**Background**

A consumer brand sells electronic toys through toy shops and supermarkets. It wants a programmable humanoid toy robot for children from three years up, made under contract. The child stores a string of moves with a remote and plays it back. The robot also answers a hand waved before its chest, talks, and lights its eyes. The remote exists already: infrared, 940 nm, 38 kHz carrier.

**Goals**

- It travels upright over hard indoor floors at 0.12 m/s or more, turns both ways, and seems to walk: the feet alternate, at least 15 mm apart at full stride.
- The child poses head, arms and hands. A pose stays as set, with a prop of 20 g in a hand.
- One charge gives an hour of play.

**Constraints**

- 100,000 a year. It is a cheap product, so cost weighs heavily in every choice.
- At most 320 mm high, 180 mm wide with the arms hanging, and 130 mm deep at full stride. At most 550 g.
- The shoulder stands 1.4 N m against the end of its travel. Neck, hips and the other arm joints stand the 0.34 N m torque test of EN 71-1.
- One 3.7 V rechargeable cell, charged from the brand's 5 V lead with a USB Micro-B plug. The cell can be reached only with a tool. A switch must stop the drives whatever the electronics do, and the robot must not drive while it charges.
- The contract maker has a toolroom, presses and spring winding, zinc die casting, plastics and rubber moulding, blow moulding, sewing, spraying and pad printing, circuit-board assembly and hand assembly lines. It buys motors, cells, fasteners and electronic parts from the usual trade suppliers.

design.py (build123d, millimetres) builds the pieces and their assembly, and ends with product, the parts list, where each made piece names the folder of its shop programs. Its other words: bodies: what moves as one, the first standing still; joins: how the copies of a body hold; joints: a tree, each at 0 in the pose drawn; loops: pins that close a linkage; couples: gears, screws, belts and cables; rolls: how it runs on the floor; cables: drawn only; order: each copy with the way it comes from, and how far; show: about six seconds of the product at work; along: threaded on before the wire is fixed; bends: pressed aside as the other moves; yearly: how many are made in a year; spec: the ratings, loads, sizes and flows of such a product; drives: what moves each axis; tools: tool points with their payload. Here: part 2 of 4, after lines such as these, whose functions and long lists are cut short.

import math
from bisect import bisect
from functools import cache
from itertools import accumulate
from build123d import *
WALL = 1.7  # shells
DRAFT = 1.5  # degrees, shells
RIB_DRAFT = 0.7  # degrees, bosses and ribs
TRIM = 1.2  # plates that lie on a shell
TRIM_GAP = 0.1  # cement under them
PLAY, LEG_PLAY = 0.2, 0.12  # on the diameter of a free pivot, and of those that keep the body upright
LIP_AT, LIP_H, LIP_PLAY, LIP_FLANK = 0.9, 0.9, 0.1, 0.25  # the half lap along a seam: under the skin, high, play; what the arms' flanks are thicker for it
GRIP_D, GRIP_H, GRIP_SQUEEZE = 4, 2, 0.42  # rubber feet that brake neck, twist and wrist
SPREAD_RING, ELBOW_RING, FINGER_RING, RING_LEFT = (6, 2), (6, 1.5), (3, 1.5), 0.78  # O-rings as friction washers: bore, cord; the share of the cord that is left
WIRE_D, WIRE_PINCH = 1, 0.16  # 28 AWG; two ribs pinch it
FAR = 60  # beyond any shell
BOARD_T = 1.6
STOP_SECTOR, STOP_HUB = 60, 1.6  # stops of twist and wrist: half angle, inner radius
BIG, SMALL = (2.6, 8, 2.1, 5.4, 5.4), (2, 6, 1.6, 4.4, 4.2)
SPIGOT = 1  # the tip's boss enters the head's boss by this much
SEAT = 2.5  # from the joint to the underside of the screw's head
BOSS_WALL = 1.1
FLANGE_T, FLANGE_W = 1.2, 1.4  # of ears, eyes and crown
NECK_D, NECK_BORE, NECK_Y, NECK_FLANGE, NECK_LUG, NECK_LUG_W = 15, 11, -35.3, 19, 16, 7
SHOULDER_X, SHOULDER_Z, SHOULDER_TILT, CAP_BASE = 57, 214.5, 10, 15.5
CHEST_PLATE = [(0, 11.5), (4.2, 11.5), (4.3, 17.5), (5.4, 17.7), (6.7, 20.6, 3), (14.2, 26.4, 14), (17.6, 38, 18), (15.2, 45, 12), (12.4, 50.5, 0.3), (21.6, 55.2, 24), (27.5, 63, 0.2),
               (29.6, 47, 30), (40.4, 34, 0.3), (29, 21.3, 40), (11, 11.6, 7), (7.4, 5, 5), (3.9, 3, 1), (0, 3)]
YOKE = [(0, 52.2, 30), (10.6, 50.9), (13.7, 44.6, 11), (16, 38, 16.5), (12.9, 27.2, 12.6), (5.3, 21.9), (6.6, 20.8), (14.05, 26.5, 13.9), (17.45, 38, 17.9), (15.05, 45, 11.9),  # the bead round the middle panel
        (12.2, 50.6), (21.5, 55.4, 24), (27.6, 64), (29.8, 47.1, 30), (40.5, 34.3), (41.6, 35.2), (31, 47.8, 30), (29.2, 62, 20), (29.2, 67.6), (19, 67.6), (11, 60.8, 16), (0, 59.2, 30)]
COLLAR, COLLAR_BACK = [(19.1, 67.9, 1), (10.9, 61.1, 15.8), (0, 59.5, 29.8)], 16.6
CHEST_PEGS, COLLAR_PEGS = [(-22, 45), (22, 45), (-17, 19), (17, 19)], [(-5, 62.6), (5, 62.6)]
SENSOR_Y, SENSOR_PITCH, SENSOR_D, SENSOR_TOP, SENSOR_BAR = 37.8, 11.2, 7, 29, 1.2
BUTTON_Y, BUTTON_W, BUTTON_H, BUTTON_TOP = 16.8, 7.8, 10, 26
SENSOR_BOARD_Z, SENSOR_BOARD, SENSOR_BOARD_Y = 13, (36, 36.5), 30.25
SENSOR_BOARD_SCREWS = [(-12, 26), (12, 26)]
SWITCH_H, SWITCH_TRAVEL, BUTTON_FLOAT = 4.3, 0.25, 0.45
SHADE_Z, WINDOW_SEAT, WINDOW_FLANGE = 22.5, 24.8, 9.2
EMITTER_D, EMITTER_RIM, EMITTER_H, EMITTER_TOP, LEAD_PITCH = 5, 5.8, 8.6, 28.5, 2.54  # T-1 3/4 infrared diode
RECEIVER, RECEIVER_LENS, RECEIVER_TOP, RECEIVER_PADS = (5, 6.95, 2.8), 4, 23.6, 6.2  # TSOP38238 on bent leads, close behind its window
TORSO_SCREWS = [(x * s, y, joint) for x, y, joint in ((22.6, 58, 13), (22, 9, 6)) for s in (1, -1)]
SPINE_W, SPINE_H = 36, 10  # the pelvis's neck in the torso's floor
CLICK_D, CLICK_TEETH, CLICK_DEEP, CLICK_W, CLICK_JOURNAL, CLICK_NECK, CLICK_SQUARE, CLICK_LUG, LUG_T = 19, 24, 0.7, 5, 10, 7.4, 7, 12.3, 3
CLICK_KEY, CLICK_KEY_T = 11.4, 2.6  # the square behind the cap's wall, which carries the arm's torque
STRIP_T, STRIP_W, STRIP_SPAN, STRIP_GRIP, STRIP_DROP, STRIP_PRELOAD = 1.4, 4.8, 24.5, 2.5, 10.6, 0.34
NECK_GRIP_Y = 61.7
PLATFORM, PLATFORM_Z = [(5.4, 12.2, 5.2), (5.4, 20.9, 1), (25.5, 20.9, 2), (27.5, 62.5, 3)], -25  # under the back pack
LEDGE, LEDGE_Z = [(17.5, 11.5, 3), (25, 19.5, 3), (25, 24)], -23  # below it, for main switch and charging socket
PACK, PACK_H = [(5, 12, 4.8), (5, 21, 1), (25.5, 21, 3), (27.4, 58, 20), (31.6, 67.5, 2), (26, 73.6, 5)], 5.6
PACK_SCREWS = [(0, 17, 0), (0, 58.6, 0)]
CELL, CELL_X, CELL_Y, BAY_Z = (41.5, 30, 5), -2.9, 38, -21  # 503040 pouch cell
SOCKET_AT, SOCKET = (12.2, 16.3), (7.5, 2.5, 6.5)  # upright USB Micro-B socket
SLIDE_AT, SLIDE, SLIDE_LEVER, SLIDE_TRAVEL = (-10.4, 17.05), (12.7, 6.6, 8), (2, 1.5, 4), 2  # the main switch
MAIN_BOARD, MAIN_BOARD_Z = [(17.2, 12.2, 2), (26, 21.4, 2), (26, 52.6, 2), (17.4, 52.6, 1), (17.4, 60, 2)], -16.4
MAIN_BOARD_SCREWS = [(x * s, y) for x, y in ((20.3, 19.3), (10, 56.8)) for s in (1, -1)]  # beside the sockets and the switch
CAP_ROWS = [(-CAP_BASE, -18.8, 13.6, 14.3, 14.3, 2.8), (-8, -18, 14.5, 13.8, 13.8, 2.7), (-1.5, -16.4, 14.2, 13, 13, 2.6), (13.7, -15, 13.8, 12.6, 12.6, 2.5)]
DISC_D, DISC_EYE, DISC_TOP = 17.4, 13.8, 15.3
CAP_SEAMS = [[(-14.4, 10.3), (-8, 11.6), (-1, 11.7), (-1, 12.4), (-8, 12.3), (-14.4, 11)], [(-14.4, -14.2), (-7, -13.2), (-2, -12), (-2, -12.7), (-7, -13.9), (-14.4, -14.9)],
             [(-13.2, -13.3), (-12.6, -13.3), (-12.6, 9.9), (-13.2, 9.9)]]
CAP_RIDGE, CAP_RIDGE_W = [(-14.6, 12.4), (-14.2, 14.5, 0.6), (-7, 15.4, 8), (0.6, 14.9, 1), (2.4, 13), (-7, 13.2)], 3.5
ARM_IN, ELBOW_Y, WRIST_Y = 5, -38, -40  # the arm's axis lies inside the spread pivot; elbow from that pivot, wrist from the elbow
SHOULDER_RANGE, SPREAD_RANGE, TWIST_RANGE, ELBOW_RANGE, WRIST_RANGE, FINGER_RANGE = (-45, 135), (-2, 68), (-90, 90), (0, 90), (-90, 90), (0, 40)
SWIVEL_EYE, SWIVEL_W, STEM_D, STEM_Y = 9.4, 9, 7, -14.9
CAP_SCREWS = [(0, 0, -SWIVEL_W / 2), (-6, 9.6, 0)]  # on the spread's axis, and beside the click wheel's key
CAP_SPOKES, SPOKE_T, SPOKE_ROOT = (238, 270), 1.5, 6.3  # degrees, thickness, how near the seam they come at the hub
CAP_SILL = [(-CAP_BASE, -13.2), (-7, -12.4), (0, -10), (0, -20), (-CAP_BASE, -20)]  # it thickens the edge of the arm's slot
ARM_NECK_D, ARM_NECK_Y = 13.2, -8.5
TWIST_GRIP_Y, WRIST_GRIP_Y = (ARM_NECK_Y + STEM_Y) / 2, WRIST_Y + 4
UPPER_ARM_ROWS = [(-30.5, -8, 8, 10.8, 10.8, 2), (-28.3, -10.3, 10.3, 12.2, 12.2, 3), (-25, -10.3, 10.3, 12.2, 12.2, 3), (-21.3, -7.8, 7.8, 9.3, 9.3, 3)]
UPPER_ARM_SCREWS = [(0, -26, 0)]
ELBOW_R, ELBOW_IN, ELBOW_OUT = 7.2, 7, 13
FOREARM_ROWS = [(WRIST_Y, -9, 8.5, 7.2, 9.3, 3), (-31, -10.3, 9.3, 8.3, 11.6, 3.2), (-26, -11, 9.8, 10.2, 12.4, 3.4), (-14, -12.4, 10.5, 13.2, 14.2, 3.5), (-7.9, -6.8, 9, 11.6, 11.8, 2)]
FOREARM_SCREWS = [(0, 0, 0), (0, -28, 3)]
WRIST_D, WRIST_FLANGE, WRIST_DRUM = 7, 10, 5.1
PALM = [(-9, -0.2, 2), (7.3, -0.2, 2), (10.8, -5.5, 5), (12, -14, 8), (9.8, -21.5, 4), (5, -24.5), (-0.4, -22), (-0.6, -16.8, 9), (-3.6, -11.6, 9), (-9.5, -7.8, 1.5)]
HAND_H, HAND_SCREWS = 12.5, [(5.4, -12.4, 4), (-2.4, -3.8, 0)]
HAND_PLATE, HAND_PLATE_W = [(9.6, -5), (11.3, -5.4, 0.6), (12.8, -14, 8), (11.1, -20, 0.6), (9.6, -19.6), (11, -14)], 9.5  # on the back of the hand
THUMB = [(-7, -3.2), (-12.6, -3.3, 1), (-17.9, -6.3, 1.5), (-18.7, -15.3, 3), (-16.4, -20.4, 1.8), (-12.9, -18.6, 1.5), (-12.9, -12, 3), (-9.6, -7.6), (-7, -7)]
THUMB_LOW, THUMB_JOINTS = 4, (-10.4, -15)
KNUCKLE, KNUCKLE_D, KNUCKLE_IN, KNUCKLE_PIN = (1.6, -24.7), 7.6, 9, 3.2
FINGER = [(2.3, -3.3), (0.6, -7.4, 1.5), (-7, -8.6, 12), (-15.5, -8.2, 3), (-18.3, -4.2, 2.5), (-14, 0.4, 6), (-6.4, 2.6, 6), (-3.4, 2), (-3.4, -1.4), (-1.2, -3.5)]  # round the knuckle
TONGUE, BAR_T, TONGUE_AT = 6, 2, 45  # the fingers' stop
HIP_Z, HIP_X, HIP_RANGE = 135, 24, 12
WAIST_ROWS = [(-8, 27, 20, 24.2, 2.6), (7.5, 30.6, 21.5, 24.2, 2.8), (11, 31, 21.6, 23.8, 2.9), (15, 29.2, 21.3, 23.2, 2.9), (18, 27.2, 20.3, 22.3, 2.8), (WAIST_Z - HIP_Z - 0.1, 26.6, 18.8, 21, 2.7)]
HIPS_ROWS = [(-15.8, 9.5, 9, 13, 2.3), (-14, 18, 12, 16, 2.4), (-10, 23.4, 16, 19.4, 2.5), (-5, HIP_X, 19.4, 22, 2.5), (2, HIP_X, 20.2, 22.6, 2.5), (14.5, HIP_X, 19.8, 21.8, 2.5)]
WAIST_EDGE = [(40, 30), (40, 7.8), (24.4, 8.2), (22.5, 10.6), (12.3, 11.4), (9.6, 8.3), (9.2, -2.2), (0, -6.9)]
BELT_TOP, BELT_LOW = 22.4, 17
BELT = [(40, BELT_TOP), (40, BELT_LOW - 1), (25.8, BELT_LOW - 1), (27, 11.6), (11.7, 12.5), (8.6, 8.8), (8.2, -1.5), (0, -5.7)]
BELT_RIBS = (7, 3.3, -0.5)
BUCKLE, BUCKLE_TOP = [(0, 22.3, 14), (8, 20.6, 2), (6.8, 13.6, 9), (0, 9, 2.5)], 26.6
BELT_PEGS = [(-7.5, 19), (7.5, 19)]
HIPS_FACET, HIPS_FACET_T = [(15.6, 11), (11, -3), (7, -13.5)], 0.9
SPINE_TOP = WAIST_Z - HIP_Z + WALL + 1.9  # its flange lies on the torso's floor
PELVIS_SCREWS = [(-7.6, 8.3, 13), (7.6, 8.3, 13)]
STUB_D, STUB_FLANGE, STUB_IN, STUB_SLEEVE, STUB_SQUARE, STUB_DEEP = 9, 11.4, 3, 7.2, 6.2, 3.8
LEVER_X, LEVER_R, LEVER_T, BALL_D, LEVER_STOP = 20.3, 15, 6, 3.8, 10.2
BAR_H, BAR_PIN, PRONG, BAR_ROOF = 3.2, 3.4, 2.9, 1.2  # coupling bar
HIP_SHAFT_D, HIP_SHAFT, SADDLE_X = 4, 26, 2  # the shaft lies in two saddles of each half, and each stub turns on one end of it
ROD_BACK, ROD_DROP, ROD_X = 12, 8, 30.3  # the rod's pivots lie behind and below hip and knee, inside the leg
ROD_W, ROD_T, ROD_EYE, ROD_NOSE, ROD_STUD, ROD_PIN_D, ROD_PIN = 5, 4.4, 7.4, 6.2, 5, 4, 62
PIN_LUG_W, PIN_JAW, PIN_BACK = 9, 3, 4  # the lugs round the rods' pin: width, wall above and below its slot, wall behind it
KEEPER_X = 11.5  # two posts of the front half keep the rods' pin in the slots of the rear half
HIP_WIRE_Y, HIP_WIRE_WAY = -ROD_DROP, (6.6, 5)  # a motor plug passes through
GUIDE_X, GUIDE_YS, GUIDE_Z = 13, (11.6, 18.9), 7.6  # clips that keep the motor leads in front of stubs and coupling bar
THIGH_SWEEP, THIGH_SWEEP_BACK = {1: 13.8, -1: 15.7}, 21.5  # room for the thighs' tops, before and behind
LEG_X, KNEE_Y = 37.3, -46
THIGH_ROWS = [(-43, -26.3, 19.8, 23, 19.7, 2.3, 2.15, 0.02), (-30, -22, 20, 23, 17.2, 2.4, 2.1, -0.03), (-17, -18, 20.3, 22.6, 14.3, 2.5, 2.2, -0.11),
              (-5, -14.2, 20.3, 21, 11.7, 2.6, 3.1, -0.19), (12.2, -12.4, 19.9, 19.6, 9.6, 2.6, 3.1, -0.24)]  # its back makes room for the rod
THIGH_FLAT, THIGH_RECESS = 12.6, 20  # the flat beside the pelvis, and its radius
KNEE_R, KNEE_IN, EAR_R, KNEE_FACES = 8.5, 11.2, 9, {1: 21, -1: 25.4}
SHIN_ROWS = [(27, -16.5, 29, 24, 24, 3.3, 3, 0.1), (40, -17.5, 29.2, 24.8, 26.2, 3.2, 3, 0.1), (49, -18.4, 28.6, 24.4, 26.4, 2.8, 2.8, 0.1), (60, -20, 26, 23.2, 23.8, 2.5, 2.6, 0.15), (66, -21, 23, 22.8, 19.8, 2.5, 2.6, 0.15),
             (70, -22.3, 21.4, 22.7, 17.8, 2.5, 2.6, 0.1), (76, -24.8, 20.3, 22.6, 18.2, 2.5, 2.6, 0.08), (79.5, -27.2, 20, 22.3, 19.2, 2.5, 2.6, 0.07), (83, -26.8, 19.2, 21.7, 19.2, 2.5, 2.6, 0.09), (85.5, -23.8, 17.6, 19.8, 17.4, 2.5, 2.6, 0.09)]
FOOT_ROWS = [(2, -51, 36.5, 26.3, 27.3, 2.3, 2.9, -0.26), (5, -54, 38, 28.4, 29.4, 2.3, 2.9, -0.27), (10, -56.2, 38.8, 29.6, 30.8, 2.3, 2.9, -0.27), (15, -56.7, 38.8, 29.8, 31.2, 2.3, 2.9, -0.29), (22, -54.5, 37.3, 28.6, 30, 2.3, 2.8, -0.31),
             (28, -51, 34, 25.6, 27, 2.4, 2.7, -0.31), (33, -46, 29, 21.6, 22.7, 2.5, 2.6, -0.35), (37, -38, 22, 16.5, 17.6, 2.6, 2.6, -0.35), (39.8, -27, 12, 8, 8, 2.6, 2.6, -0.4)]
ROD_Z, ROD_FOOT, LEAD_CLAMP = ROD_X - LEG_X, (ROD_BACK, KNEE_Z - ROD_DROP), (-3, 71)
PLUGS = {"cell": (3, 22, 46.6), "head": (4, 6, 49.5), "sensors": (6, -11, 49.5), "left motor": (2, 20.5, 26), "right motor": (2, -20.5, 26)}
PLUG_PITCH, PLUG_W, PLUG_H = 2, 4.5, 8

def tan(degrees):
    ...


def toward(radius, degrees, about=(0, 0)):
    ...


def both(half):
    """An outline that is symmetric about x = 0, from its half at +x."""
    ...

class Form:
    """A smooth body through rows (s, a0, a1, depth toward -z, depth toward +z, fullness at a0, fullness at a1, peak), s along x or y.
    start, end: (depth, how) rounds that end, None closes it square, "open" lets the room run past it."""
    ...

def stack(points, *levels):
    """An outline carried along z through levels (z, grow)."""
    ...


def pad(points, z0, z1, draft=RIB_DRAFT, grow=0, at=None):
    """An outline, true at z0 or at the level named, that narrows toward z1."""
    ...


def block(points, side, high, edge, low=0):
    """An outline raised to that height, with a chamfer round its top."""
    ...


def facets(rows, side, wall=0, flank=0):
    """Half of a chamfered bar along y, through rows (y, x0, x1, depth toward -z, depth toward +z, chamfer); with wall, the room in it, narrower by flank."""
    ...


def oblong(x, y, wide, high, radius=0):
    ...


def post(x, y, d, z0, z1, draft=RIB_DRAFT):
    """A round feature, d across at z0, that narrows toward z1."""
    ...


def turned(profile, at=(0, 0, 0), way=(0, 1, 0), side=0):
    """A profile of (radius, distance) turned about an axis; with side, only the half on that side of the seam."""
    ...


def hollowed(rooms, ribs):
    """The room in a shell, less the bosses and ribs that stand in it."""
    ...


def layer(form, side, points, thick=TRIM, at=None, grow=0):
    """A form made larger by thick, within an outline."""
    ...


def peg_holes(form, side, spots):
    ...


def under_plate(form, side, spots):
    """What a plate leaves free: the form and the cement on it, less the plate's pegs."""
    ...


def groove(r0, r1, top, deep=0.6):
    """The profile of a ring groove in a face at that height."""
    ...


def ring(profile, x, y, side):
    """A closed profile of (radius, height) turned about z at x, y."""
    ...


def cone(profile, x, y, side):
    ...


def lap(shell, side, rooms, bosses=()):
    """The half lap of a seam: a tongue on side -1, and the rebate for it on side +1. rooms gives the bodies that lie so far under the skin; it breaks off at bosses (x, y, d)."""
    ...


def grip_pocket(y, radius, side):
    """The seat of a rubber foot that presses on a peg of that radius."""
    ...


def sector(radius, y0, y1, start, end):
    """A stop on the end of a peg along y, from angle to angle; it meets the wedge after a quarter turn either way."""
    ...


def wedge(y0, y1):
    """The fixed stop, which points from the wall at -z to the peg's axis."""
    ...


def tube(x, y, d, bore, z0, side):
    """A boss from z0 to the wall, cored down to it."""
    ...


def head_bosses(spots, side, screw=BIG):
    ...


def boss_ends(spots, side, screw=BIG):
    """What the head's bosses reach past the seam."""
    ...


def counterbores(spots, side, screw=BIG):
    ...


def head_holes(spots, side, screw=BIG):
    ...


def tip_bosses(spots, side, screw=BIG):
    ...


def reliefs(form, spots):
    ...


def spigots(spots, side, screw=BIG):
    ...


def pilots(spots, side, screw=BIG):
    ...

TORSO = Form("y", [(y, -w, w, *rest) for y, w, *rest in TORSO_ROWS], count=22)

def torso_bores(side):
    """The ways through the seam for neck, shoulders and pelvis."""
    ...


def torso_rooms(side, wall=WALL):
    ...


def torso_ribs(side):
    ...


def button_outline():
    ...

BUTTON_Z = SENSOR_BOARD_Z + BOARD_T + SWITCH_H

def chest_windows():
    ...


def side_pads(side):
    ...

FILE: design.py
def make_chest():
    seat = SENSOR_BOARD_Z + BOARD_T
    ribs = [
        *torso_ribs(1),
        *tip_bosses(TORSO_SCREWS, 1),
        tube(0, NECK_GRIP_Y, GRIP_D + 2.3, 2.2, NECK_FLANGE / 2 + 0.4, 1),
        *(tube(x, y, SMALL[3], SMALL[2], seat, 1) for x, y in SENSOR_BOARD_SCREWS),
        pad(oblong(0, SENSOR_Y, 2 * SENSOR_PITCH + SENSOR_D + 2.8, SENSOR_D + 2.8, 4.5), WINDOW_SEAT, FAR, -RIB_DRAFT),
        pad(button_outline(), BUTTON_Z + FLANGE_T + BUTTON_FLOAT, FAR, -RIB_DRAFT, 1.5),
    ]
    with BuildPart() as chest:
        add([TORSO.half(1), layer(TORSO, 1, both(YOKE), at=22), *side_pads(1)])
        add(cone([(SENSOR_D / 2 + 2.4, SENSOR_TOP - 2), (SENSOR_D / 2 + 0.9, SENSOR_TOP - 0.3)], 0, SENSOR_Y, 1))  # rim of the middle window
        add(hollowed(torso_rooms(1) + reliefs(TORSO, TORSO_SCREWS), ribs), mode=Mode.SUBTRACT)
        add(lap(chest.part, 1, lambda wall: [TORSO.half(1, wall)]), mode=Mode.SUBTRACT)
        add(spigots(TORSO_SCREWS, 1))
        add([*torso_bores(1), *chest_windows(), grip_pocket(NECK_GRIP_Y, NECK_FLANGE / 2, 1), *pilots(TORSO_SCREWS, 1), *peg_holes(TORSO, 1, CHEST_PEGS + COLLAR_PEGS)], mode=Mode.SUBTRACT)
    return chest.part


def bay(grow=0, floor=BAY_Z):
    (x0, y0, _), (x1, y1, _), reach = *PLATFORM[2:], CELL[1] / 2 + 0.5
    side = [(x0 + (x1 - x0) * (y - y0) / (y1 - y0) - WALL, y, 1) for y in (CELL_Y - reach, CELL_Y + reach)]
    return pad(both(side), floor, -FAR, -DRAFT, grow)


def back_pockets():
    """What the outer half of the mould sinks into the back; a fence stays between the cell and its plug."""
    ways, x, y = PLUGS["cell"]
    fence = pad(oblong(x - PLUG_W / 2 - 1.1, y, 1.1, (ways + 1) * PLUG_PITCH + 0.4), BAY_Z + 0.1, BAY_Z - CELL[2], 0.55)
    return [bay().cut(fence), *(Pos(Z=PLATFORM_Z) * hole for hole in pilots(PACK_SCREWS, 1)), *counterbores(TORSO_SCREWS, -1)]


def back_windows():
    """For the charging socket, the main switch's lever and the cell's socket."""
    socket, lever = oblong(*SOCKET_AT, SOCKET[0] + 0.8, SOCKET[1] + 0.7, 0.6), oblong(*SLIDE_AT, SLIDE_LEVER[0] + SLIDE_TRAVEL + 1, SLIDE_LEVER[1] + 0.9, 0.5)
    ways, x, y = PLUGS["cell"]
    return [*(pad(way, LEDGE_Z + WALL + 0.2, LEDGE_Z - 1, 0) for way in (socket, lever)), pad(oblong(x, y, PLUG_W + 1, (ways + 1) * PLUG_PITCH + 0.8, 1), BAY_Z + WALL + 0.2, BAY_Z - 0.2, 0)]


def switch_pocket():
    """Ribs round the main switch, whose face lies on the ledge's wall."""
    top = MAIN_BOARD_Z - 0.8
    ribs = pad(oblong(*SLIDE_AT, SLIDE[0] + 3.5, SLIDE[1] + 2.4), top, -FAR, -0.55)
    return ribs.cut(pad(oblong(*SLIDE_AT, SLIDE[0] + 0.3, SLIDE[1] + 0.3), top + 0.1, -FAR - 0.1, 0.55))


def make_back():
    ribs = [
        *torso_ribs(-1),
        *head_bosses(TORSO_SCREWS, -1),
        bay(WALL - 0.2, BAY_Z + WALL),
        switch_pocket(),
        *(post(x, y, BIG[3] - 0.4, PLATFORM_Z + BIG[1] - SEAT + 2.2, -FAR, -RIB_DRAFT) for x, y, _ in PACK_SCREWS),
        *(tube(x, y, SMALL[3], SMALL[2], MAIN_BOARD_Z, -1) for x, y in MAIN_BOARD_SCREWS),
    ]
    with BuildPart() as back:
        add([TORSO.half(-1), *(pad(both(points), -8, z, DRAFT, at=z) for points, z in ((PLATFORM, PLATFORM_Z), (LEDGE, LEDGE_Z))), *side_pads(-1)])
        add([hollowed(torso_rooms(-1), ribs), *torso_bores(-1)], mode=Mode.SUBTRACT)
        add(lap(back.part, -1, lambda wall: [TORSO.half(1, wall)]))
        add([*boss_ends(TORSO_SCREWS, -1), *(Pos(Z=PLATFORM_Z) * spigot for spigot in spigots(PACK_SCREWS, 1))])
        add([*head_holes(TORSO_SCREWS, -1), *back_pockets()[:3], *back_windows()], mode=Mode.SUBTRACT)
    return back.part


def pack_room(wall=WALL - 0.2):
    return stack(both(PACK), (1, -wall), (wall - PACK_H + 1, -wall - 0.15), (wall - PACK_H, -wall - 1.15))


def make_back_pack():
    """The cover of the cell and its plug; its top stands behind the neck."""
    shelf = pad(oblong(0, PLATFORM[-1][1] - 0.6, FAR + 10, 1.1), 1, -FAR, -0.55)
    with BuildPart() as pack:
        add(block(both(PACK), -1, PACK_H, 1.8))
        add(hollowed([pack_room()], [shelf, *head_bosses(PACK_SCREWS, -1)]), mode=Mode.SUBTRACT)
        add(head_holes(PACK_SCREWS, -1), mode=Mode.SUBTRACT)
    return pack.part


def make_chest_plate():
    points = [p for p in both(CHEST_PLATE) if p[0]]
    with BuildPart() as plate:
        add(layer(TORSO, 1, points, TRIM + TRIM_GAP, 22))
        add(under_plate(TORSO, 1, CHEST_PEGS), mode=Mode.SUBTRACT)
    return plate.part


def make_collar():
    with BuildPart() as collar:
        add(layer(TORSO, 1, both(COLLAR), TRIM + TRIM_GAP + 0.2, 22))
        add(under_plate(TORSO, 1, COLLAR_PEGS), mode=Mode.SUBTRACT)
        split(bisect_by=Plane.XY.offset(COLLAR_BACK))
    return collar.part


def shade_rooms():
    """A tube for each emitter, and the receiver's chamber with its opening."""
    foot, rim, r = SENSOR_BOARD_Z + BOARD_T, EMITTER_TOP - EMITTER_H + 1.2, EMITTER_D / 2 + 0.06
    bore = [(EMITTER_RIM / 2 + 0.4, foot - 0.1), (EMITTER_RIM / 2 + 0.2, foot + 0.3), (EMITTER_RIM / 2 + 0.1, rim), (r + 0.08, rim + 0.5), (r, SENSOR_TOP)]
    chamber = pad(receiver_chamber(), foot - 0.1, SHADE_Z, at=SHADE_Z)
    opening = pad(oblong(0, SENSOR_Y - (RECEIVER[1] - RECEIVER[0]) / 2, RECEIVER[0] + 0.5, RECEIVER[1] + 0.5), SHADE_Z - 0.1, SHADE_Z + FLANGE_T + 0.1, 0)
    return [*(cone(bore, k * SENSOR_PITCH, SENSOR_Y, 1) for k in (-1, 1)), chamber, opening]


def receiver_chamber():
    low, high = SENSOR_Y - RECEIVER_PADS - 1, SENSOR_Y + RECEIVER[0] / 2 + 0.4
    return oblong(0, (low + high) / 2, RECEIVER[0] + 1.4, high - low, 0.5)


def make_sensor_shade():
    """Opaque. It walls each emitter in from the board to the open air, and the receiver apart from both. The ends of its tubes and their bars are the outer two windows."""
    foot, top, end = SENSOR_BOARD_Z + BOARD_T, SHADE_Z + FLANGE_T, SENSOR_TOP - 0.3
    sleeve = [(EMITTER_RIM / 2 + 1.3, foot), (EMITTER_RIM / 2 + 1.4, SHADE_Z), (EMITTER_RIM / 2 + 1.4, WINDOW_SEAT - 0.05), (SENSOR_D / 2 + 0.06, WINDOW_SEAT - 0.05), (SENSOR_D / 2, end)]
    bar = WINDOW_FLANGE / 2 + 0.1, SENSOR_PITCH - SENSOR_D / 2 + 0.3
    with BuildPart() as shade:
        add(pad(oblong(0, SENSOR_Y, 2 * SENSOR_PITCH + SENSOR_D + 2.4, SENSOR_D + 2.4, 4.5), SHADE_Z, top, 0))
        add([pad(receiver_chamber(), SHADE_Z, top, 0, 1.3), pad(receiver_chamber(), SHADE_Z, foot, grow=1.3)])
        add([cone(sleeve, k * SENSOR_PITCH, SENSOR_Y, 1) for k in (-1, 1)])
        add([pad(oblong(k * sum(bar) / 2, SENSOR_Y, bar[1] - bar[0], SENSOR_BAR), top, SENSOR_TOP - 1.1, 0.55) for k in (-1, 1)])
        add(shade_rooms(), mode=Mode.SUBTRACT)
    return shade.part


def make_sensor_window():
    """The receiver's lens; its flange lies between the shade and the chest."""
    r, floor = SENSOR_D / 2, SHADE_Z + FLANGE_T + 0.02
    lens = [(WINDOW_FLANGE / 2, floor), (WINDOW_FLANGE / 2, WINDOW_SEAT - 0.05), (r + 0.06, WINDOW_SEAT - 0.05), (r, SENSOR_TOP - 1.2), (r - 0.6, SENSOR_TOP - 0.6), (r - 2, SENSOR_TOP - 0.1), (0.5, SENSOR_TOP)]
    with BuildPart() as window:
        add(cone(lens, 0, SENSOR_Y, 1))
        add(pad(oblong(0, SENSOR_Y, WINDOW_FLANGE - 0.2, SENSOR_BAR), floor + 0.5, SENSOR_TOP - 1.1, 0.55))
        add(cone([(r - 1, floor - 0.1), (r - 1.1, SENSOR_TOP - 1.5)], 0, SENSOR_Y, 1), mode=Mode.SUBTRACT)
    return window.part


def make_power_button():
    with BuildPart() as button:
        add([pad(oblong(0, BUTTON_Y + 1.2, BUTTON_W + 2.4, BUTTON_H, 1), 0, FLANGE_T, 0), pad(button_outline(), 0, BUTTON_TOP - BUTTON_Z, 1, at=BUTTON_TOP - BUTTON_Z)])
        with BuildSketch(Plane.YZ):  # its face has a ridge for the fingertip
            top, low, high = BUTTON_TOP - BUTTON_Z, BUTTON_Y - BUTTON_H, BUTTON_Y + BUTTON_H
            Polygon((low, top - 3.4), (BUTTON_Y + 1.5, top - 0.6), (BUTTON_Y + 2, top - 0.1), (BUTTON_Y + 4, top - 0.1), (high, top - 2.5), (high, top + 1), (low, top + 1), align=None)
        extrude(amount=BUTTON_W, both=True, mode=Mode.SUBTRACT)
        add([pad(oblong(0, BUTTON_Y + s * 2.2, BUTTON_W - 3.2, 3.2, 0.5), -1, top - 2.4 + s * 0.7, 1) for s in (1, -1)], mode=Mode.SUBTRACT)  # cored; the rib between presses the switch
    return button.part


# Arm

CAP = Form("x", CAP_ROWS, None, (13, "dome"), 14)


def cap_slots(side):
    """The slot in which the arm spreads, whose ends are its stops, and the square for the click wheel."""
    edge = lambda angle, x, down: toward(down, angle - 90, toward(x - ARM_IN, angle))
    r, (low, high) = ARM_NECK_D / 2 + 0.03, SPREAD_RANGE
    slot = [edge(low, -r, 7), edge(low, -r, 30), (30, -30), edge(high, r, 30), edge(high, r, 7)]
    square = oblong(-CAP_BASE, 0, 6, CLICK_SQUARE + 0.1)
    return [pad(slot, -side, side * (r + 0.3), 1, at=0), pad(square, -side, side * (CLICK_SQUARE / 2 + 0.05), 0.55, at=0)]


def cap_rooms(side, wall=WALL):
    return [CAP.half(side, wall), cone([(DISC_D / 2 - wall + 1.4, 7), (DISC_D / 2 - wall - 0.6, DISC_TOP - wall - 0.7)], 0, 0, side), *cap_slots(side)]


def cap_ribs(side):
    """Two cheeks that take the torque of the click wheel's key, the rib that ties them, and those behind the slot's edge, on which the arm bears."""
    end, half = WALL + 0.4 + CLICK_KEY_T - CAP_BASE, CLICK_KEY / 2 + 0.06
    ribs = [*(oblong(end - 2.3, s * (half + 0.7), 5.6, 1.4) for s in (1, -1)), oblong(end + 0.55, 0, 1.1, 2 * half + 2.4)]
    spokes = [[toward(j * SPOKE_T / 2, angle + 90, toward(r, angle)) for r, j in ((3.4, 1), (3.4, -1), (24, -1), (24, 1))] for angle in CAP_SPOKES]
    neck_way = ring([(5.4, SPOKE_ROOT), (-ARM_NECK_Y - 0.3, ARM_NECK_D / 2 + 0.5), (FAR, ARM_NECK_D / 2 + 0.5), (FAR, 0), (5.4, 0)], 0, 0, side)
    return [*(pad(rib, -2 * side, side * FAR, -0.6, at=0) for rib in ribs), *(pad(spoke, side * SPOKE_ROOT, side * FAR, -0.6).cut(neck_way) for spoke in [*spokes, CAP_SILL])]


@cache
def cap_half(side):
    face, seat = SWIVEL_W / 2, SWIVEL_W / 2 + RING_LEFT * SPREAD_RING[1]
    disc = cone([(DISC_D / 2 + 3.6, 6), (DISC_D / 2 + 0.6, DISC_TOP - 0.8), (DISC_D / 2 - 0.3, DISC_TOP)], 0, 0, side)
    r = DISC_EYE / 2
    moat = ring([(r + 0.3, DISC_TOP + 1), (r, DISC_TOP - 0.9), (r - 0.5, DISC_TOP - 0.9), (r - 2.2, DISC_TOP - 0.3), (r - 4.4, DISC_TOP + 0.01), (r - 4.4, DISC_TOP + 1)], 0, 0, side)
    seams = [pad(seam, side * 3, side * FAR / 2, 0).cut(CAP.half(side, 0.4)) for seam in CAP_SEAMS]
    hub = post(0, 0, sum(SPREAD_RING) + 1.2, side * seat, side * FAR, -RIB_DRAFT)  # the spokes meet in it; in front it is the O-ring's seat
    with BuildPart() as cap:
        add(CAP.half(side).cut(*seams))
        add([disc, block(CAP_RIDGE, side, CAP_RIDGE_W, 0.4)])
        if side > 0:
            add(hollowed(cap_rooms(side), [hub, *tip_bosses(CAP_SCREWS[1:], side), *cap_ribs(side)]), mode=Mode.SUBTRACT)
            add([post(0, 0, BIG[3], seat + 0.5, 0.1 - face, 0.55), *spigots(CAP_SCREWS, side)])
            add([moat, post(0, 0, BIG[2] + 0.04, -face - SPIGOT - 0.5, DISC_TOP - 2, 0.55), *pilots(CAP_SCREWS[1:], side)], mode=Mode.SUBTRACT)
        else:
            add(hollowed(cap_rooms(side), [hub, *head_bosses(CAP_SCREWS, side), *cap_ribs(side)]), mode=Mode.SUBTRACT)
            add([moat, *head_holes(CAP_SCREWS, side)], mode=Mode.SUBTRACT)
    return cap.part


def make_left_cap_front():
    return cap_half(1)


def make_left_cap_rear():
    return cap_half(-1)


def make_right_cap_front():
    return mirror(cap_half(1), Plane.YZ)


def make_right_cap_rear():
    return mirror(cap_half(-1), Plane.YZ)


def click_bore():
    r, step = CLICK_D / 2 - 2.4, -CLICK_NECK - 1.6
    return cone([(r, -CLICK_NECK - CLICK_W - 1), (r - 0.1, step), (3.3, step), (3.15, -1.6), (2, -1.6), (1.9, WALL + CLICK_KEY_T + 0.5)], 0, 0, 1)


def make_click_wheel():
    """Axis z, outward from the cap's base."""
    inner, pitch = -CLICK_NECK - CLICK_W, 360 / CLICK_TEETH
    teeth = [(*toward(CLICK_D / 2 + 0.1 - (CLICK_DEEP + 0.2) * (k % 2 == 0), k * pitch / 2), 0.3) for k in range(2 * CLICK_TEETH)]
    lug = [toward(b, 135, toward(a, 45)) for a, b in ((8, -LUG_T / 2), (CLICK_LUG, -LUG_T / 2), (CLICK_LUG, LUG_T / 2), (8, LUG_T / 2))]
    with BuildPart() as wheel:
        add([pad(teeth, -CLICK_NECK, inner, 0), pad(lug, -CLICK_NECK, inner, 0.55)])
        with BuildSketch(Plane.XY.offset(-CLICK_NECK)):
            Circle(CLICK_JOURNAL / 2)
        extrude(amount=CLICK_NECK - 0.05)
        with BuildSketch(Plane.XY.offset(-0.05)):
            RectangleRounded(CLICK_SQUARE - 0.05, CLICK_SQUARE - 0.05, 0.6)
        extrude(amount=WALL + 0.3)
        with BuildSketch(Plane.XY.offset(WALL + 0.25)):
            RectangleRounded(CLICK_KEY, CLICK_KEY, 0.8)
        extrude(amount=CLICK_KEY_T)
        add(click_bore(), mode=Mode.SUBTRACT)
    return wheel.part


def make_detent_strip():
    """Its tooth lies on x = 0 and reaches the root of the click wheel's teeth."""
    end, tooth = STRIP_SPAN / 2 + STRIP_GRIP, STRIP_DROP - CLICK_D / 2 + CLICK_DEEP + STRIP_PRELOAD
    points = [(end, 0, 0.6), (tooth * 1.1, 0, 1), (0, tooth + 0.1, 0.4), (-tooth * 1.1, 0, 1), (-end, 0, 0.6), (-end, -STRIP_T, 0.6), (end, -STRIP_T, 0.6)]
    with BuildPart() as strip:
        add(stack(points, (-STRIP_W / 2, -0.025), (0, 0), (STRIP_W / 2, -0.025)))
        with BuildSketch(Plane.XZ), GridLocations(2 * end, STRIP_W, 2, 2):  # lead-ins
            RegularPolygon(0.9, 4)
        extrude(amount=STRIP_W, both=True, mode=Mode.SUBTRACT)
    return strip.part


def swivel_core():
    return turned([(STOP_HUB - 0.2, -2.5), (STOP_HUB + 0.1, STEM_Y - 8), (STOP_HUB + 0.3, -FAR)], (-ARM_IN, 0, 0))


def make_arm_swivel():
    """Its eye turns on the cap's boss, and the upper arm twists on its stem."""
    r, half, flange = STEM_D / 2, SWIVEL_W / 2, ARM_NECK_D / 2 - WALL - 0.2
    stem = [(r - 0.6, 0.5), (r, -1), (r, ARM_NECK_Y + 1.7), (flange - 0.5, ARM_NECK_Y + 1.6), (flange - 0.5, ARM_NECK_Y + 0.2), (r, ARM_NECK_Y + 0.15),
            (r, STEM_Y - 0.1), (flange, STEM_Y - 0.15), (flange, STEM_Y - 1.6), (1, STEM_Y - 1.7)]
    with BuildPart() as swivel:
        add(cone([(SWIVEL_EYE / 2 - 0.06, -half), (SWIVEL_EYE / 2, 0), (SWIVEL_EYE / 2 - 0.06, half)], 0, 0, 1))
        add(turned(stem, (-ARM_IN, 0, 0)))
        add(Pos(-ARM_IN, 0) * sector(flange - 0.05, STEM_Y - 1, STEM_Y - 4.4, -STOP_SECTOR, STOP_SECTOR))
        bore = (BIG[3] + PLAY) / 2
        add(cone([(bore + 0.4, -half - 0.1), (bore + 0.05, 0.3 - half), (bore, 0), (bore + 0.05, half - 0.3), (bore + 0.4, half + 0.1)], 0, 0, 1), mode=Mode.SUBTRACT)
        add(swivel_core(), mode=Mode.SUBTRACT)
    return swivel.part


def upper_arm_rooms(side, wall=WALL):
    r = ARM_NECK_D / 2 - wall
    neck = turned([((STEM_D + PLAY) / 2, ARM_NECK_Y + 1), ((STEM_D + PLAY) / 2, STEM_Y + 0.05), (r, STEM_Y), (r, -24)])
    throat = pad(oblong(0, ELBOW_Y + ELBOW_R - 1, 2 * (ELBOW_R - wall) - 2.4, 8), -side * 0.8, side * (ELBOW_IN - wall - 0.3))
    return [facets(UPPER_ARM_ROWS, side, wall, LIP_FLANK * (wall == WALL)), neck, grip_pocket(TWIST_GRIP_Y, STEM_D / 2, side), throat, post(0, ELBOW_Y, 2 * (ELBOW_R - wall), -side, side * (ELBOW_IN - wall))]


def pivot_bore(x, y, side, z, joint=0, play=PLAY):
    """The hole in a barrel's end for the screw boss that is its pivot: the inner boss is the thicker."""
    d = (BIG[3] if side > 0 else BIG[4] + 2 * BOSS_WALL) + 2 * tan(RIB_DRAFT) * (z - side * joint if joint else z + 2) + play
    return post(x, y, d, side * (z - 2.5), side * (z + 1), 0)

@cache
def upper_arm_half(side):
    neck = turned([(ARM_NECK_D / 2 - 1, ARM_NECK_Y), (ARM_NECK_D / 2, ARM_NECK_Y - 0.5), (ARM_NECK_D / 2, -23)], side=side)
    barrel = [(ELBOW_R - 1.2, UPPER_ARM_ROWS[0][0] + 1), (1.2 - ELBOW_R, UPPER_ARM_ROWS[0][0] + 1), (1.2 - ELBOW_R, ELBOW_Y), (ELBOW_R - 1.2, ELBOW_Y)]
    with BuildPart() as arm:
        add([facets(UPPER_ARM_ROWS, side), neck, post(0, ELBOW_Y, 2 * ELBOW_R, 0, side * ELBOW_IN), pad(barrel, 0, side * (ELBOW_IN - 0.3))])
        if side > 0:
            add(hollowed(upper_arm_rooms(side), tip_bosses(UPPER_ARM_SCREWS, side)), mode=Mode.SUBTRACT)
            add(lap(arm.part, side, lambda wall: [facets(UPPER_ARM_ROWS, 1, wall)]), mode=Mode.SUBTRACT)
            add(spigots(UPPER_ARM_SCREWS, side))
            add([*pilots(UPPER_ARM_SCREWS, side), pivot_bore(0, ELBOW_Y, side, ELBOW_IN)], mode=Mode.SUBTRACT)
        else:
            add(hollowed(upper_arm_rooms(side), [wedge(STEM_Y - 2, STEM_Y - 4.4), *head_bosses(UPPER_ARM_SCREWS, side)]), mode=Mode.SUBTRACT)
            add(lap(arm.part, side, lambda wall: [facets(UPPER_ARM_ROWS, 1, wall)]))
            add([*head_holes(UPPER_ARM_SCREWS, side), pivot_bore(0, ELBOW_Y, side, ELBOW_IN)], mode=Mode.SUBTRACT)
    return arm.part


def make_upper_arm_outer():
    return upper_arm_half(1)


def make_upper_arm_inner():
    return upper_arm_half(-1)


def forearm_rooms(side, wall=WALL):
    fork = pad(oblong(0, 2.3, 2 * ELBOW_R + 4, 20), -side, side * (ELBOW_IN + 0.25 * (side > 0)))
    wrist = turned([((WRIST_D + PLAY) / 2, WRIST_Y - 1), ((WRIST_D + PLAY) / 2, WRIST_Y + 3)])
    return [facets(FOREARM_ROWS, side, wall, LIP_FLANK * (wall == WALL)), fork, post(0, 0, 2 * (ELBOW_R - wall), -side * 0.7, side * (ELBOW_OUT - wall - 0.3)), wrist]


@cache
def forearm_half(side):
    """A heel behind each ear meets the upper arm when the elbow is straight, the ear's front when it is bent."""
    stop = UPPER_ARM_ROWS[0][0] - ELBOW_Y + 0.25
    ear = [(ELBOW_R + 0.3, stop - 0.3, ELBOW_R + 0.1), (0.18 - stop, stop - 0.3, ELBOW_R + 0.1), (0.18 - stop, -10), (ELBOW_R + 0.3, -10)]
    heel = [(1, 0), (ELBOW_R - 0.4, 0), (ELBOW_R - 0.4, stop, 0.8), (3, stop, 0.8)]
    with BuildPart() as arm:
        add([facets(FOREARM_ROWS, side), block(ear, side, ELBOW_OUT, 0.8), pad(heel, 0, side * (ELBOW_IN + 2), 0)])
        if side > 0:
            ring_seat = tube(0, 0, sum(ELBOW_RING) + 1.1, BIG[2] + 0.5, ELBOW_IN + RING_LEFT * ELBOW_RING[1], side)
            grip_seat = post(0, WRIST_GRIP_Y, GRIP_D + 2.3, WRIST_FLANGE / 2 + 0.4, FAR, -RIB_DRAFT)
            add(hollowed(forearm_rooms(side), [*tip_bosses(FOREARM_SCREWS, side), ring_seat, grip_seat]), mode=Mode.SUBTRACT)
            add(lap(arm.part, side, lambda wall: [facets(FOREARM_ROWS, 1, wall)], [(0, 0, 2 * ELBOW_OUT)]), mode=Mode.SUBTRACT)
            add(spigots(FOREARM_SCREWS, side))
            add([*pilots(FOREARM_SCREWS, side), grip_pocket(WRIST_GRIP_Y, WRIST_FLANGE / 2, side), ring(groove(3.6, 5, ELBOW_OUT), 0, 0, side)], mode=Mode.SUBTRACT)
        else:
            rib = wedge(WRIST_Y + WRIST_DRUM + 0.35, WRIST_Y + WRIST_DRUM + 3.8)
            add(hollowed(forearm_rooms(side), [rib, *head_bosses(FOREARM_SCREWS, side)]), mode=Mode.SUBTRACT)
            add([*lap(arm.part, side, lambda wall: [facets(FOREARM_ROWS, 1, wall)], [(0, 0, 2 * ELBOW_OUT)]), *boss_ends(FOREARM_SCREWS, side)])
            add([*head_holes(FOREARM_SCREWS, side), cone([(4.7, ELBOW_OUT - 0.6), (5.2, ELBOW_OUT + 1)], 0, 0, side)], mode=Mode.SUBTRACT)
    return arm.part


def make_left_forearm_outer():
    return forearm_half(1)


def make_left_forearm_inner():
    return forearm_half(-1)


def make_right_forearm_outer():
    return mirror(forearm_half(1), Plane.XY)


def make_right_forearm_inner():
    return mirror(forearm_half(-1), Plane.XY)


def tongue_side(angle, across, long, about=KNUCKLE):
    return toward(across, angle + 90, toward(long, angle, about))


def hand_rooms(side, wall=WALL - 0.2):
    low, high = (TONGUE_AT + a for a in FINGER_RANGE)
    fan = [tongue_side(low, -BAR_T / 2, 2.4), tongue_side(low, -BAR_T / 2, TONGUE + 2.8), tongue_side(high, BAR_T / 2, TONGUE + 2), tongue_side(high, BAR_T / 2, 2.4)]
    rooms = [
        stack(PALM[:4] + [(9.8, -21.5), (-0.6, -20.4)] + PALM[7:], (-side * 0.5, -wall), (side * (HAND_H - wall - 0.8), -wall - 0.3), (side * (HAND_H - wall), -wall - 1)),
        post(*KNUCKLE, KNUCKLE_D + 0.6, -side * 0.8, side * KNUCKLE_IN),
        pad(fan, -side, side * (KNUCKLE_IN - 2), at=0),
    ]
    if side > 0:
        rooms.append(pad([(-9, 0), (-22, 0), (-22, -23), (-9, -23)], -1, THUMB_LOW))
        rooms.append(pad([(-11.6, -5), (-16.3, -7.2), (-17, -15.2), (-15.7, -18.2), (-14.5, -17.6), (-14.5, -11.4)], THUMB_LOW - 1, HAND_H - wall - 0.7, grow=WALL - 0.2 - wall))
    return rooms


@cache
def hand_half(side):
    r, stop = WRIST_D / 2, WRIST_DRUM + 2.5
    peg = turned([(r, -1.2), (r, WALL + 0.2), (WRIST_FLANGE / 2, WALL + 0.3), (WRIST_FLANGE / 2, WRIST_DRUM - 0.1), (STOP_HUB, WRIST_DRUM), (STOP_HUB, stop + 0.05), (0.5, stop + 0.1)], side=side)
    bar = sector(WRIST_FLANGE / 2 - 0.1, WRIST_DRUM - 1, stop, *sorted((0, -side * STOP_SECTOR)))
    knuckle = cone([(KNUCKLE_D / 2, 0), (KNUCKLE_D / 2 - 0.15, HAND_H + 0.2), (KNUCKLE_D / 2 - 0.7, HAND_H + 0.7), (2.4, HAND_H + 0.7), (2.2, HAND_H + 0.4), (1, HAND_H + 0.9)], *KNUCKLE, side)
    plate = block([(-7.4, -1.4, 1), (6.8, -1.4, 1), (9.6, -6, 4), (10.6, -13.6), (-0.6, -13.6), (-3.4, -10, 6), (-8, -7, 1)], side, HAND_H + 0.4, 0.3, HAND_H - 1)
    with BuildPart() as hand:
        add([block(PALM, side, HAND_H, 1), peg, bar, knuckle, plate, block(HAND_PLATE, side, HAND_PLATE_W, 0.3)])
        if side > 0:
            add(block(THUMB, side, HAND_H - 0.5, 0.8))
            add([pad(oblong(-16, y, 9, 0.6), HAND_H - 0.9, HAND_H, 0) for y in THUMB_JOINTS], mode=Mode.SUBTRACT)
            add(hollowed(hand_rooms(side), tip_bosses(HAND_SCREWS, side, SMALL)), mode=Mode.SUBTRACT)
            add(spigots(HAND_SCREWS, side, SMALL))
            add(pilots(HAND_SCREWS, side, SMALL), mode=Mode.SUBTRACT)
        else:
            add(hollowed(hand_rooms(side), head_bosses(HAND_SCREWS, side, SMALL)), mode=Mode.SUBTRACT)
            add(boss_ends(HAND_SCREWS, side, SMALL))
            add(head_holes(HAND_SCREWS, side, SMALL), mode=Mode.SUBTRACT)
        add(post(*KNUCKLE, KNUCKLE_PIN + PLAY, side * (KNUCKLE_IN - 1), side * (KNUCKLE_IN + 2.6), 0), mode=Mode.SUBTRACT)
    return hand.part


def make_left_hand_front():
    return hand_half(1)


def make_left_hand_rear():
    return hand_half(-1)


def make_right_hand_front():
    return mirror(hand_half(1), Plane.YZ)


def make_right_hand_rear():
    return mirror(hand_half(-1), Plane.YZ)


def finger_pockets():
    """The fingers are cored from the palm's side."""
    plane = Plane((0, 0, 0), x_dir=(1, 0, 0), z_dir=(0, 1, 0))
    return [plane * pad(oblong(-8.3, z, 11.6, 4.2, 1), -6.2, 6, -0.6) for z in (-8.4, -2.8, 2.8, 8.4)]


def make_fingers():
    levels = [(0.3, 0), (5.7, -0.08), (6.2, -0.7), (HAND_H - 0.7, -0.8), (HAND_H, -1.4)]
    tongue = [tongue_side(TONGUE_AT, a * (BAR_T / 2 - 0.03), b, (0, 0)) for a, b in ((-1, 0), (-1, TONGUE), (1, TONGUE), (1, 0))]
    half, pin, seat = KNUCKLE_IN, KNUCKLE_PIN / 2, KNUCKLE_IN - RING_LEFT * FINGER_RING[1]
    with BuildPart() as fingers:
        add(stack(FINGER, *((-z, g) for z, g in levels[::-1]), (0, -0.2), *levels))
        add(stack([(-0.6, 1.4), (-5, 1), (-3, -5), (1.2, -5), (1.2, 0)], (0.5 - seat, -0.1), (0, 0), (seat - 0.5, -0.1)))
        add(cone([(pin - 0.3, -half - 2.3), (pin, -half - 2), (pin, -half), (2.3, -half), (2.9, 0), (2.8, seat), (pin + 0.02, seat), (pin - 0.02, half + 2), (pin - 0.3, half + 2.3)], 0, 0, 1))
        add(stack(tongue, (2.4 - KNUCKLE_IN, -0.07), (0, 0), (KNUCKLE_IN - 2.4, -0.07)))
        add(finger_pockets(), mode=Mode.SUBTRACT)
    return fingers.part


# Pelvis

WAIST = Form("y", [(y, -w, w, *rest) for y, w, *rest in WAIST_ROWS], count=12)
HIPS = Form("y", [(y, -w, w, *rest) for y, w, *rest in HIPS_ROWS], None, "open", 14, fuller_back=1.7)


def waist_edge(side):
    return both(WAIST_EDGE if side > 0 else WAIST_EDGE[:4])


def pelvis_rooms(side, wall=WALL):
    above = pad(both([(40, 30), (40, 8.1 + wall), (24, 8.5 + wall), (22, 11 + wall)]), -2 * side, side * FAR, 1)
    spine = pad(oblong(0, BELT_TOP + 2, SPINE_W - 2 * wall, 9), -0.7 * side, side * (SPINE_H - wall), DRAFT, at=0)
    return [HIPS.half(side, wall), WAIST.half(side, wall) & above, spine]


def pelvis_notches(side):
    """Room for the thighs and the levers, the journals of the stubs, the seat of their shaft, and the ways for the wires and the rods' pin."""
    notches = [turned([(HIP_SHAFT_D / 2 + 0.02, s * STUB_IN) for s in (-1, 1)], way=(1, 0, 0))]
    for s in (1, -1):
        journal = (STUB_D + LEG_PLAY) / 2
        hip = [(STUB_FLANGE / 2 + 0.6, LEVER_X - 2), (STUB_FLANGE / 2 + 0.6, HIP_X - WALL - 0.1), (journal, HIP_X - WALL), (journal, HIP_X + 0.1), (THIGH_SWEEP[side], HIP_X + 0.3), (THIGH_SWEEP[side] + 0.1, 35)]
        notches.append(turned(hip, way=(s, 0, 0)))
        if side > 0:
            notches.append(pad(oblong(s * (HIP_X - 1.5), HIP_WIRE_Y, 8, ROD_PIN_D + 0.4), -1, HIP_WIRE_WAY[0] / 2 + 0.3, 1))
        else:
            sweep = Wire.make_ellipse(THIGH_SWEEP_BACK, THIGH_SWEEP[side] - 0.1, Plane((s * (HIP_X + 0.35), 0, 0), x_dir=(0, 0, 1), z_dir=(1, 0, 0)))
            notches.append(Solid.extrude(Face(sweep), (s * 10, 0, 0)))
    if side < 0:
        r, across = ROD_PIN_D / 2 + 0.02, Plane((0, -ROD_DROP, 0), x_dir=(0, 0, 1), z_dir=(-1, 0, 0))
        notches.append(across * pad([(1, r + 0.16), (-ROD_BACK - r, r - 0.02, r - 0.05), (-ROD_BACK - r, 0.02 - r, r - 0.05), (1, -r - 0.16)], -HIP_X - 1, HIP_X + 1, 0))
    return notches


def pin_lugs():
    """They carry the rods' pin up to the legs, and hold its open slots together when the rods pull. The thighs swing past their round corner."""
    r = ROD_PIN_D / 2
    lugs = [pad(oblong(s * (HIP_X + 0.05 - PIN_LUG_W / 2), -ROD_DROP, PIN_LUG_W, 2 * (r + PIN_JAW)), 0, -ROD_BACK - r - PIN_BACK, 0.55) for s in (1, -1)]
    return [lug.fillet(r + PIN_JAW, [lug.edges().group_by(Axis.Z)[0].sort_by(Axis.Y)[0]]) for lug in lugs]


def keepers(end):
    """Two posts of cross section, from the rods' pin to that level."""
    return [pad(oblong(s * KEEPER_X, -ROD_DROP, *arm), ROD_PIN_D / 2 + 0.03 - ROD_BACK, end, -0.55) for s in (1, -1) for arm in ((1.1, 4.2), (4.2, 1.1))]


def lead_guides():
    """Forked webs, into which both wires of a motor are pressed before the pelvis is closed."""
    spots = [(s * GUIDE_X, y) for s in (1, -1) for y in GUIDE_YS]
    fork = lambda x, y: stack(oblong(x, y, WIRE_D - 0.1, 4), (GUIDE_Z - 2.6, 0.5), (GUIDE_Z - 1.6, 0), (GUIDE_Z + 1.2, 0))
    return [pad(oblong(x, y, 4, 1.1), GUIDE_Z - 2.5, FAR, -0.55).cut(fork(x, y)) for x, y in spots]


@cache
def pelvis_half(side):
    spine = pad(oblong(0, SPINE_TOP - 2.8, SPINE_W, 4.8), 0, side * SPINE_H, DRAFT)
    flange = pad(oblong(0, SPINE_TOP - 0.9, SPINE_W + 3.4, 1.8), 0, side * (SPINE_H + 1.7), DRAFT)
    swing = math.radians(HIP_RANGE)
    stop_z = LEVER_STOP * math.sin(swing) + LEVER_T / 2 * math.cos(swing)
    stops = [pad(oblong(s * (LEVER_X + 1), LEVER_STOP - 0.9, 4.8, 2), side * stop_z, side * FAR, -0.55) for s in (1, -1)]
    bearings = [pad(oblong(0, LEVER_R + s * (BAR_H / 2 + 0.9), 7, 1.3), -2 * side, side * FAR, -0.55) for s in (1, -1)]
    saddles = [pad(oblong(s * SADDLE_X, -6.5, 1.1, 22), -2 * side, side * FAR, -0.55) for s in (1, -1)]
    bar_seat = turned([((BAR_PIN + PLAY) / 2, LEVER_R - 4.2), ((BAR_PIN + PLAY) / 2, LEVER_R + 4.2)])
    with BuildPart() as pelvis:
        add([HIPS.half(side), WAIST.half(side) & pad(waist_edge(side), -2 * side, side * FAR, 1, at=side * 20), spine, flange])
        if side > 0:
            add(layer(HIPS, side, both(HIPS_FACET), HIPS_FACET_T, 20))
            add(hollowed(pelvis_rooms(side), [*stops, *bearings, *saddles, *keepers(FAR), *lead_guides(), *tip_bosses(PELVIS_SCREWS, side)]), mode=Mode.SUBTRACT)
            add([*keepers(0), *spigots(PELVIS_SCREWS, side)])
            add(pilots(PELVIS_SCREWS, side), mode=Mode.SUBTRACT)
        else:
            cheeks = [pad(oblong(s * (HIP_X - 4), -ROD_DROP, 10, ROD_PIN_D + 3), 5 - ROD_BACK, -FAR, -0.55) for s in (1, -1)]
            add(pin_lugs())
            add(hollowed(pelvis_rooms(side), [*stops, *bearings, *saddles, *cheeks, *head_bosses(PELVIS_SCREWS, side)]), mode=Mode.SUBTRACT)
            add(boss_ends(PELVIS_SCREWS, side))
            add(head_holes(PELVIS_SCREWS, side), mode=Mode.SUBTRACT)
        add([*pelvis_notches(side), bar_seat, *peg_holes(WAIST, side, BELT_PEGS)], mode=Mode.SUBTRACT)
    return pelvis.part


def make_pelvis_front():
    return pelvis_half(1)


def make_pelvis_rear():
    return pelvis_half(-1)


def make_belt_front():
    proud = TRIM + TRIM_GAP + 0.5
    raised = [pad(oblong(0, (BELT_TOP + BELT_LOW) / 2 - 0.1, FAR + 18, BELT_TOP - BELT_LOW - 0.5), -2, FAR, 0.55, at=12), *(pad(oblong(0, y, 15.4, 2.4), 10, FAR / 2, 1, at=25) for y in BELT_RIBS)]
    shield = stack(both(BUCKLE), (BUCKLE_TOP + 1, -1.2), (BUCKLE_TOP - 0.6, -1.6)).cut(stack(both(BUCKLE), (BUCKLE_TOP + 2, -2.8), (BUCKLE_TOP - 1, -2.2)))
    with BuildPart() as belt:
        add(layer(WAIST, 1, both(BELT), TRIM + TRIM_GAP, 12))
        add([WAIST.half(1, -proud) & band for band in raised])
        add(block(both(BUCKLE), 1, BUCKLE_TOP, 0.7, 20).cut(shield))
        add(under_plate(WAIST, 1, BELT_PEGS), mode=Mode.SUBTRACT)
    return belt.part


def make_belt_rear():  # a plain band
    with BuildPart() as belt:
        add(layer(WAIST, -1, both(BELT[:2]), TRIM + TRIM_GAP + 0.3, -12))
        add(under_plate(WAIST, -1, BELT_PEGS), mode=Mode.SUBTRACT)
    return belt.part


def make_hip_stub():
    """Axis z, outward from the middle of the pelvis. It turns on the shaft with its long sleeve, and in the pelvis's wall."""
    face, end, bore = HIP_X - WALL - 0.2, LEG_X - THIGH_FLAT + STUB_DEEP, HIP_SHAFT_D / 2 + 0.04
    lever = both([(LEVER_T / 2, 4), (LEVER_T / 2, LEVER_STOP), (1.45, LEVER_R - 2.1), (1.3, LEVER_R - 0.2)])
    with BuildPart() as stub:
        with BuildSketch(Plane.XZ):
            Polygon((0, LEVER_X - 1), (bore - 0.5, LEVER_X - 1), (bore - 0.4, HIP_SHAFT / 2 + 0.2), (bore, HIP_SHAFT / 2 + 0.2), (bore + 0.09, STUB_IN + 0.5), (bore + 0.55, STUB_IN), (STUB_SLEEVE / 2, STUB_IN),
                    (STUB_SLEEVE / 2 + 0.4, LEVER_X - 1.3), (STUB_FLANGE / 2, LEVER_X - 1.3), (STUB_FLANGE / 2, face), (STUB_D / 2, face), (STUB_D / 2, end - STUB_DEEP), (0, end - STUB_DEEP), align=None)
        revolve(axis=Axis.Z)
        add(stack(oblong(0, 0, STUB_SQUARE, STUB_SQUARE, 0.7), (end - STUB_DEEP, 0), (end - 0.5, -0.03), (end, -0.5)))
        add(pad(lever, LEVER_X - 1.2, LEVER_X + 1.2, 0))
        with Locations((0, LEVER_R, LEVER_X)):
            Sphere(BALL_D / 2)
        add(post(0, 0, BIG[2] + 0.03, end + 0.1, end - BIG[1] + 1, 0.55), mode=Mode.SUBTRACT)
    return stub.part


def bar_forks():
    """The room for each lever and its ball, open below and at the end."""
    return [pad(oblong(s * (LEVER_X + 1.2), 0, 8, BALL_D + 0.16, 1), BALL_D / 2 + 0.02, -BAR_H, -0.55) for s in (1, -1)]


def make_coupling_bar():
    """It rocks on its two pins; each fork holds the ball of a hip lever, and lies on it with its roof while the pelvis is open."""
    wide, end = BALL_D / 2 + PRONG, LEVER_X + 2
    quarter = [(3, 4, 6), (12, 2.6, 4), (16, wide, 3), (end, wide - 0.6, 0.6)]
    half = [*quarter, *((x, -y, r) for x, y, r in reversed(quarter))]
    with BuildPart() as bar:
        add(pad(both(half), -BAR_H / 2, BAR_H / 2, 0))
        add([pad(oblong(s * (end - 3.1), 0, 5.8, BALL_D + 2.6, 0.6), BAR_H / 2, BALL_D / 2 + BAR_ROOF, 0) for s in (1, -1)])
        with BuildSketch():
            Circle(BAR_PIN / 2)
        extrude(amount=BAR_H / 2 + 2.4, both=True)
        add(bar_forks(), mode=Mode.SUBTRACT)
    return bar.part


def rod_bore():
    """Blind, so that the two rods keep the pin between them."""
    r, nose = (ROD_PIN_D + LEG_PLAY) / 2, HIP_X + 0.5 - ROD_X
    return cone([(r + 0.4, nose - 0.1), (r, nose + 0.4), (r, ROD_PIN / 2 + 0.2 - ROD_X)], 0, 0, 1)


def make_leg_rod():
    """As long as the thigh, so that the sole stays level. The nose of its eye stands out of the thigh and turns on the pelvis's pin, its studs turn in the boot."""
    r, reach = ROD_STUD / 2, ROD_T / 2 + 3.5
    with BuildPart() as rod:
        with BuildSketch():
            with Locations((0, 0), (0, KNEE_Y)):
                Circle(ROD_EYE / 2)
            with Locations((0, KNEE_Y / 2)):
                Rectangle(ROD_W, -KNEE_Y)
        extrude(amount=ROD_T / 2, both=True)
        add(post(0, 0, ROD_NOSE + 0.1, 0, HIP_X + 0.5 - ROD_X, 0.55))
        add(cone([(r - 0.4, -reach), (r - 0.03, 0.4 - reach), (r + 0.02, 0), (r - 0.03, reach - 0.4), (r - 0.4, reach)], 0, KNEE_Y, 1))
        flutes = [pad(oblong(0, KNEE_Y / 2, ROD_W - 2.8, -KNEE_Y - ROD_EYE - 1, 1), s * 0.9, s * ROD_T, 0) for s in (1, -1)]
        add([rod_bore(), *flutes, *(post(0, KNEE_Y, 2.2, s * 0.9, s * (reach + 0.1), -0.55) for s in (1, -1))], mode=Mode.SUBTRACT)
    return rod.part


# Leg

THIGH = Form("y", THIGH_ROWS, None, (12, "barrel"), 18)
SHIN = Form("y", SHIN_ROWS, count=22)
FOOT = Form("y", FOOT_ROWS, count=16)


def thigh_recesses(side, wall=0):
    """Room for the boot's ear, and on the inner side for the pelvis."""
    recesses = [post(0, KNEE_Y, 2 * (EAR_R + 0.5 + wall), side * (KNEE_IN - wall), side * FAR, -1)]
    flat = [(0, 0, THIGH_RECESS), (12, 4, THIGH_RECESS - 0.5)]  # it runs out at the back, where the pelvis's rear half slides on
    return recesses + [post(x, y, 2 * (r + wall), wall - THIGH_FLAT, -FAR, -8) for x, y, r in flat if side < 0]


def thigh_rooms(side, wall=WALL):
    barrel = post(0, KNEE_Y, 2 * (KNEE_R - wall), -side * 0.7, side * (KNEE_IN - wall - 0.05))
    wires = pad(oblong(0, KNEE_Y - KNEE_R + 1, 9, 5), -side, side * 1.8, 0)
    way = [(4.4, 6), (-9.5, 6), (-9.5, 2.5), (-6.55, 1), (-6.55, -10), (4.4, -10)]
    rod = pad([(ROD_BACK + x, KNEE_Y + y) for x, y in way], 1, ROD_Z - ROD_T / 2 - 0.2, 0.55, at=ROD_Z)
    return [THIGH.half(side, wall).cut(*thigh_recesses(side, wall)), barrel, wires] + [rod] * (side < 0)


def hip_socket():
    return stack(oblong(0, 0, STUB_SQUARE + 0.1, STUB_SQUARE + 0.1, 0.5), (-THIGH_FLAT - 0.1, 0.4), (0.3 - THIGH_FLAT, 0), (STUB_DEEP - THIGH_FLAT, -0.035))


def rod_slot():
    """The nose of the rod swings in this slot."""
    r, angle = math.hypot(ROD_BACK, ROD_DROP), -math.degrees(math.atan2(ROD_DROP, ROD_BACK))
    wide, long = ROD_NOSE / 2 + 0.4, ROD_NOSE / 2 + 0.5 + r * math.sin(math.radians(HIP_RANGE))
    corners = [(*toward(j * long, angle + 90, toward(r - 0.15 + i * wide, angle)), wide - 0.2) for i, j in ((1, -1), (1, 1), (-1, 1), (-1, -1))]
    return pad(corners, WALL + 0.5 - THIGH_FLAT, -THIGH_FLAT - 1, 0)
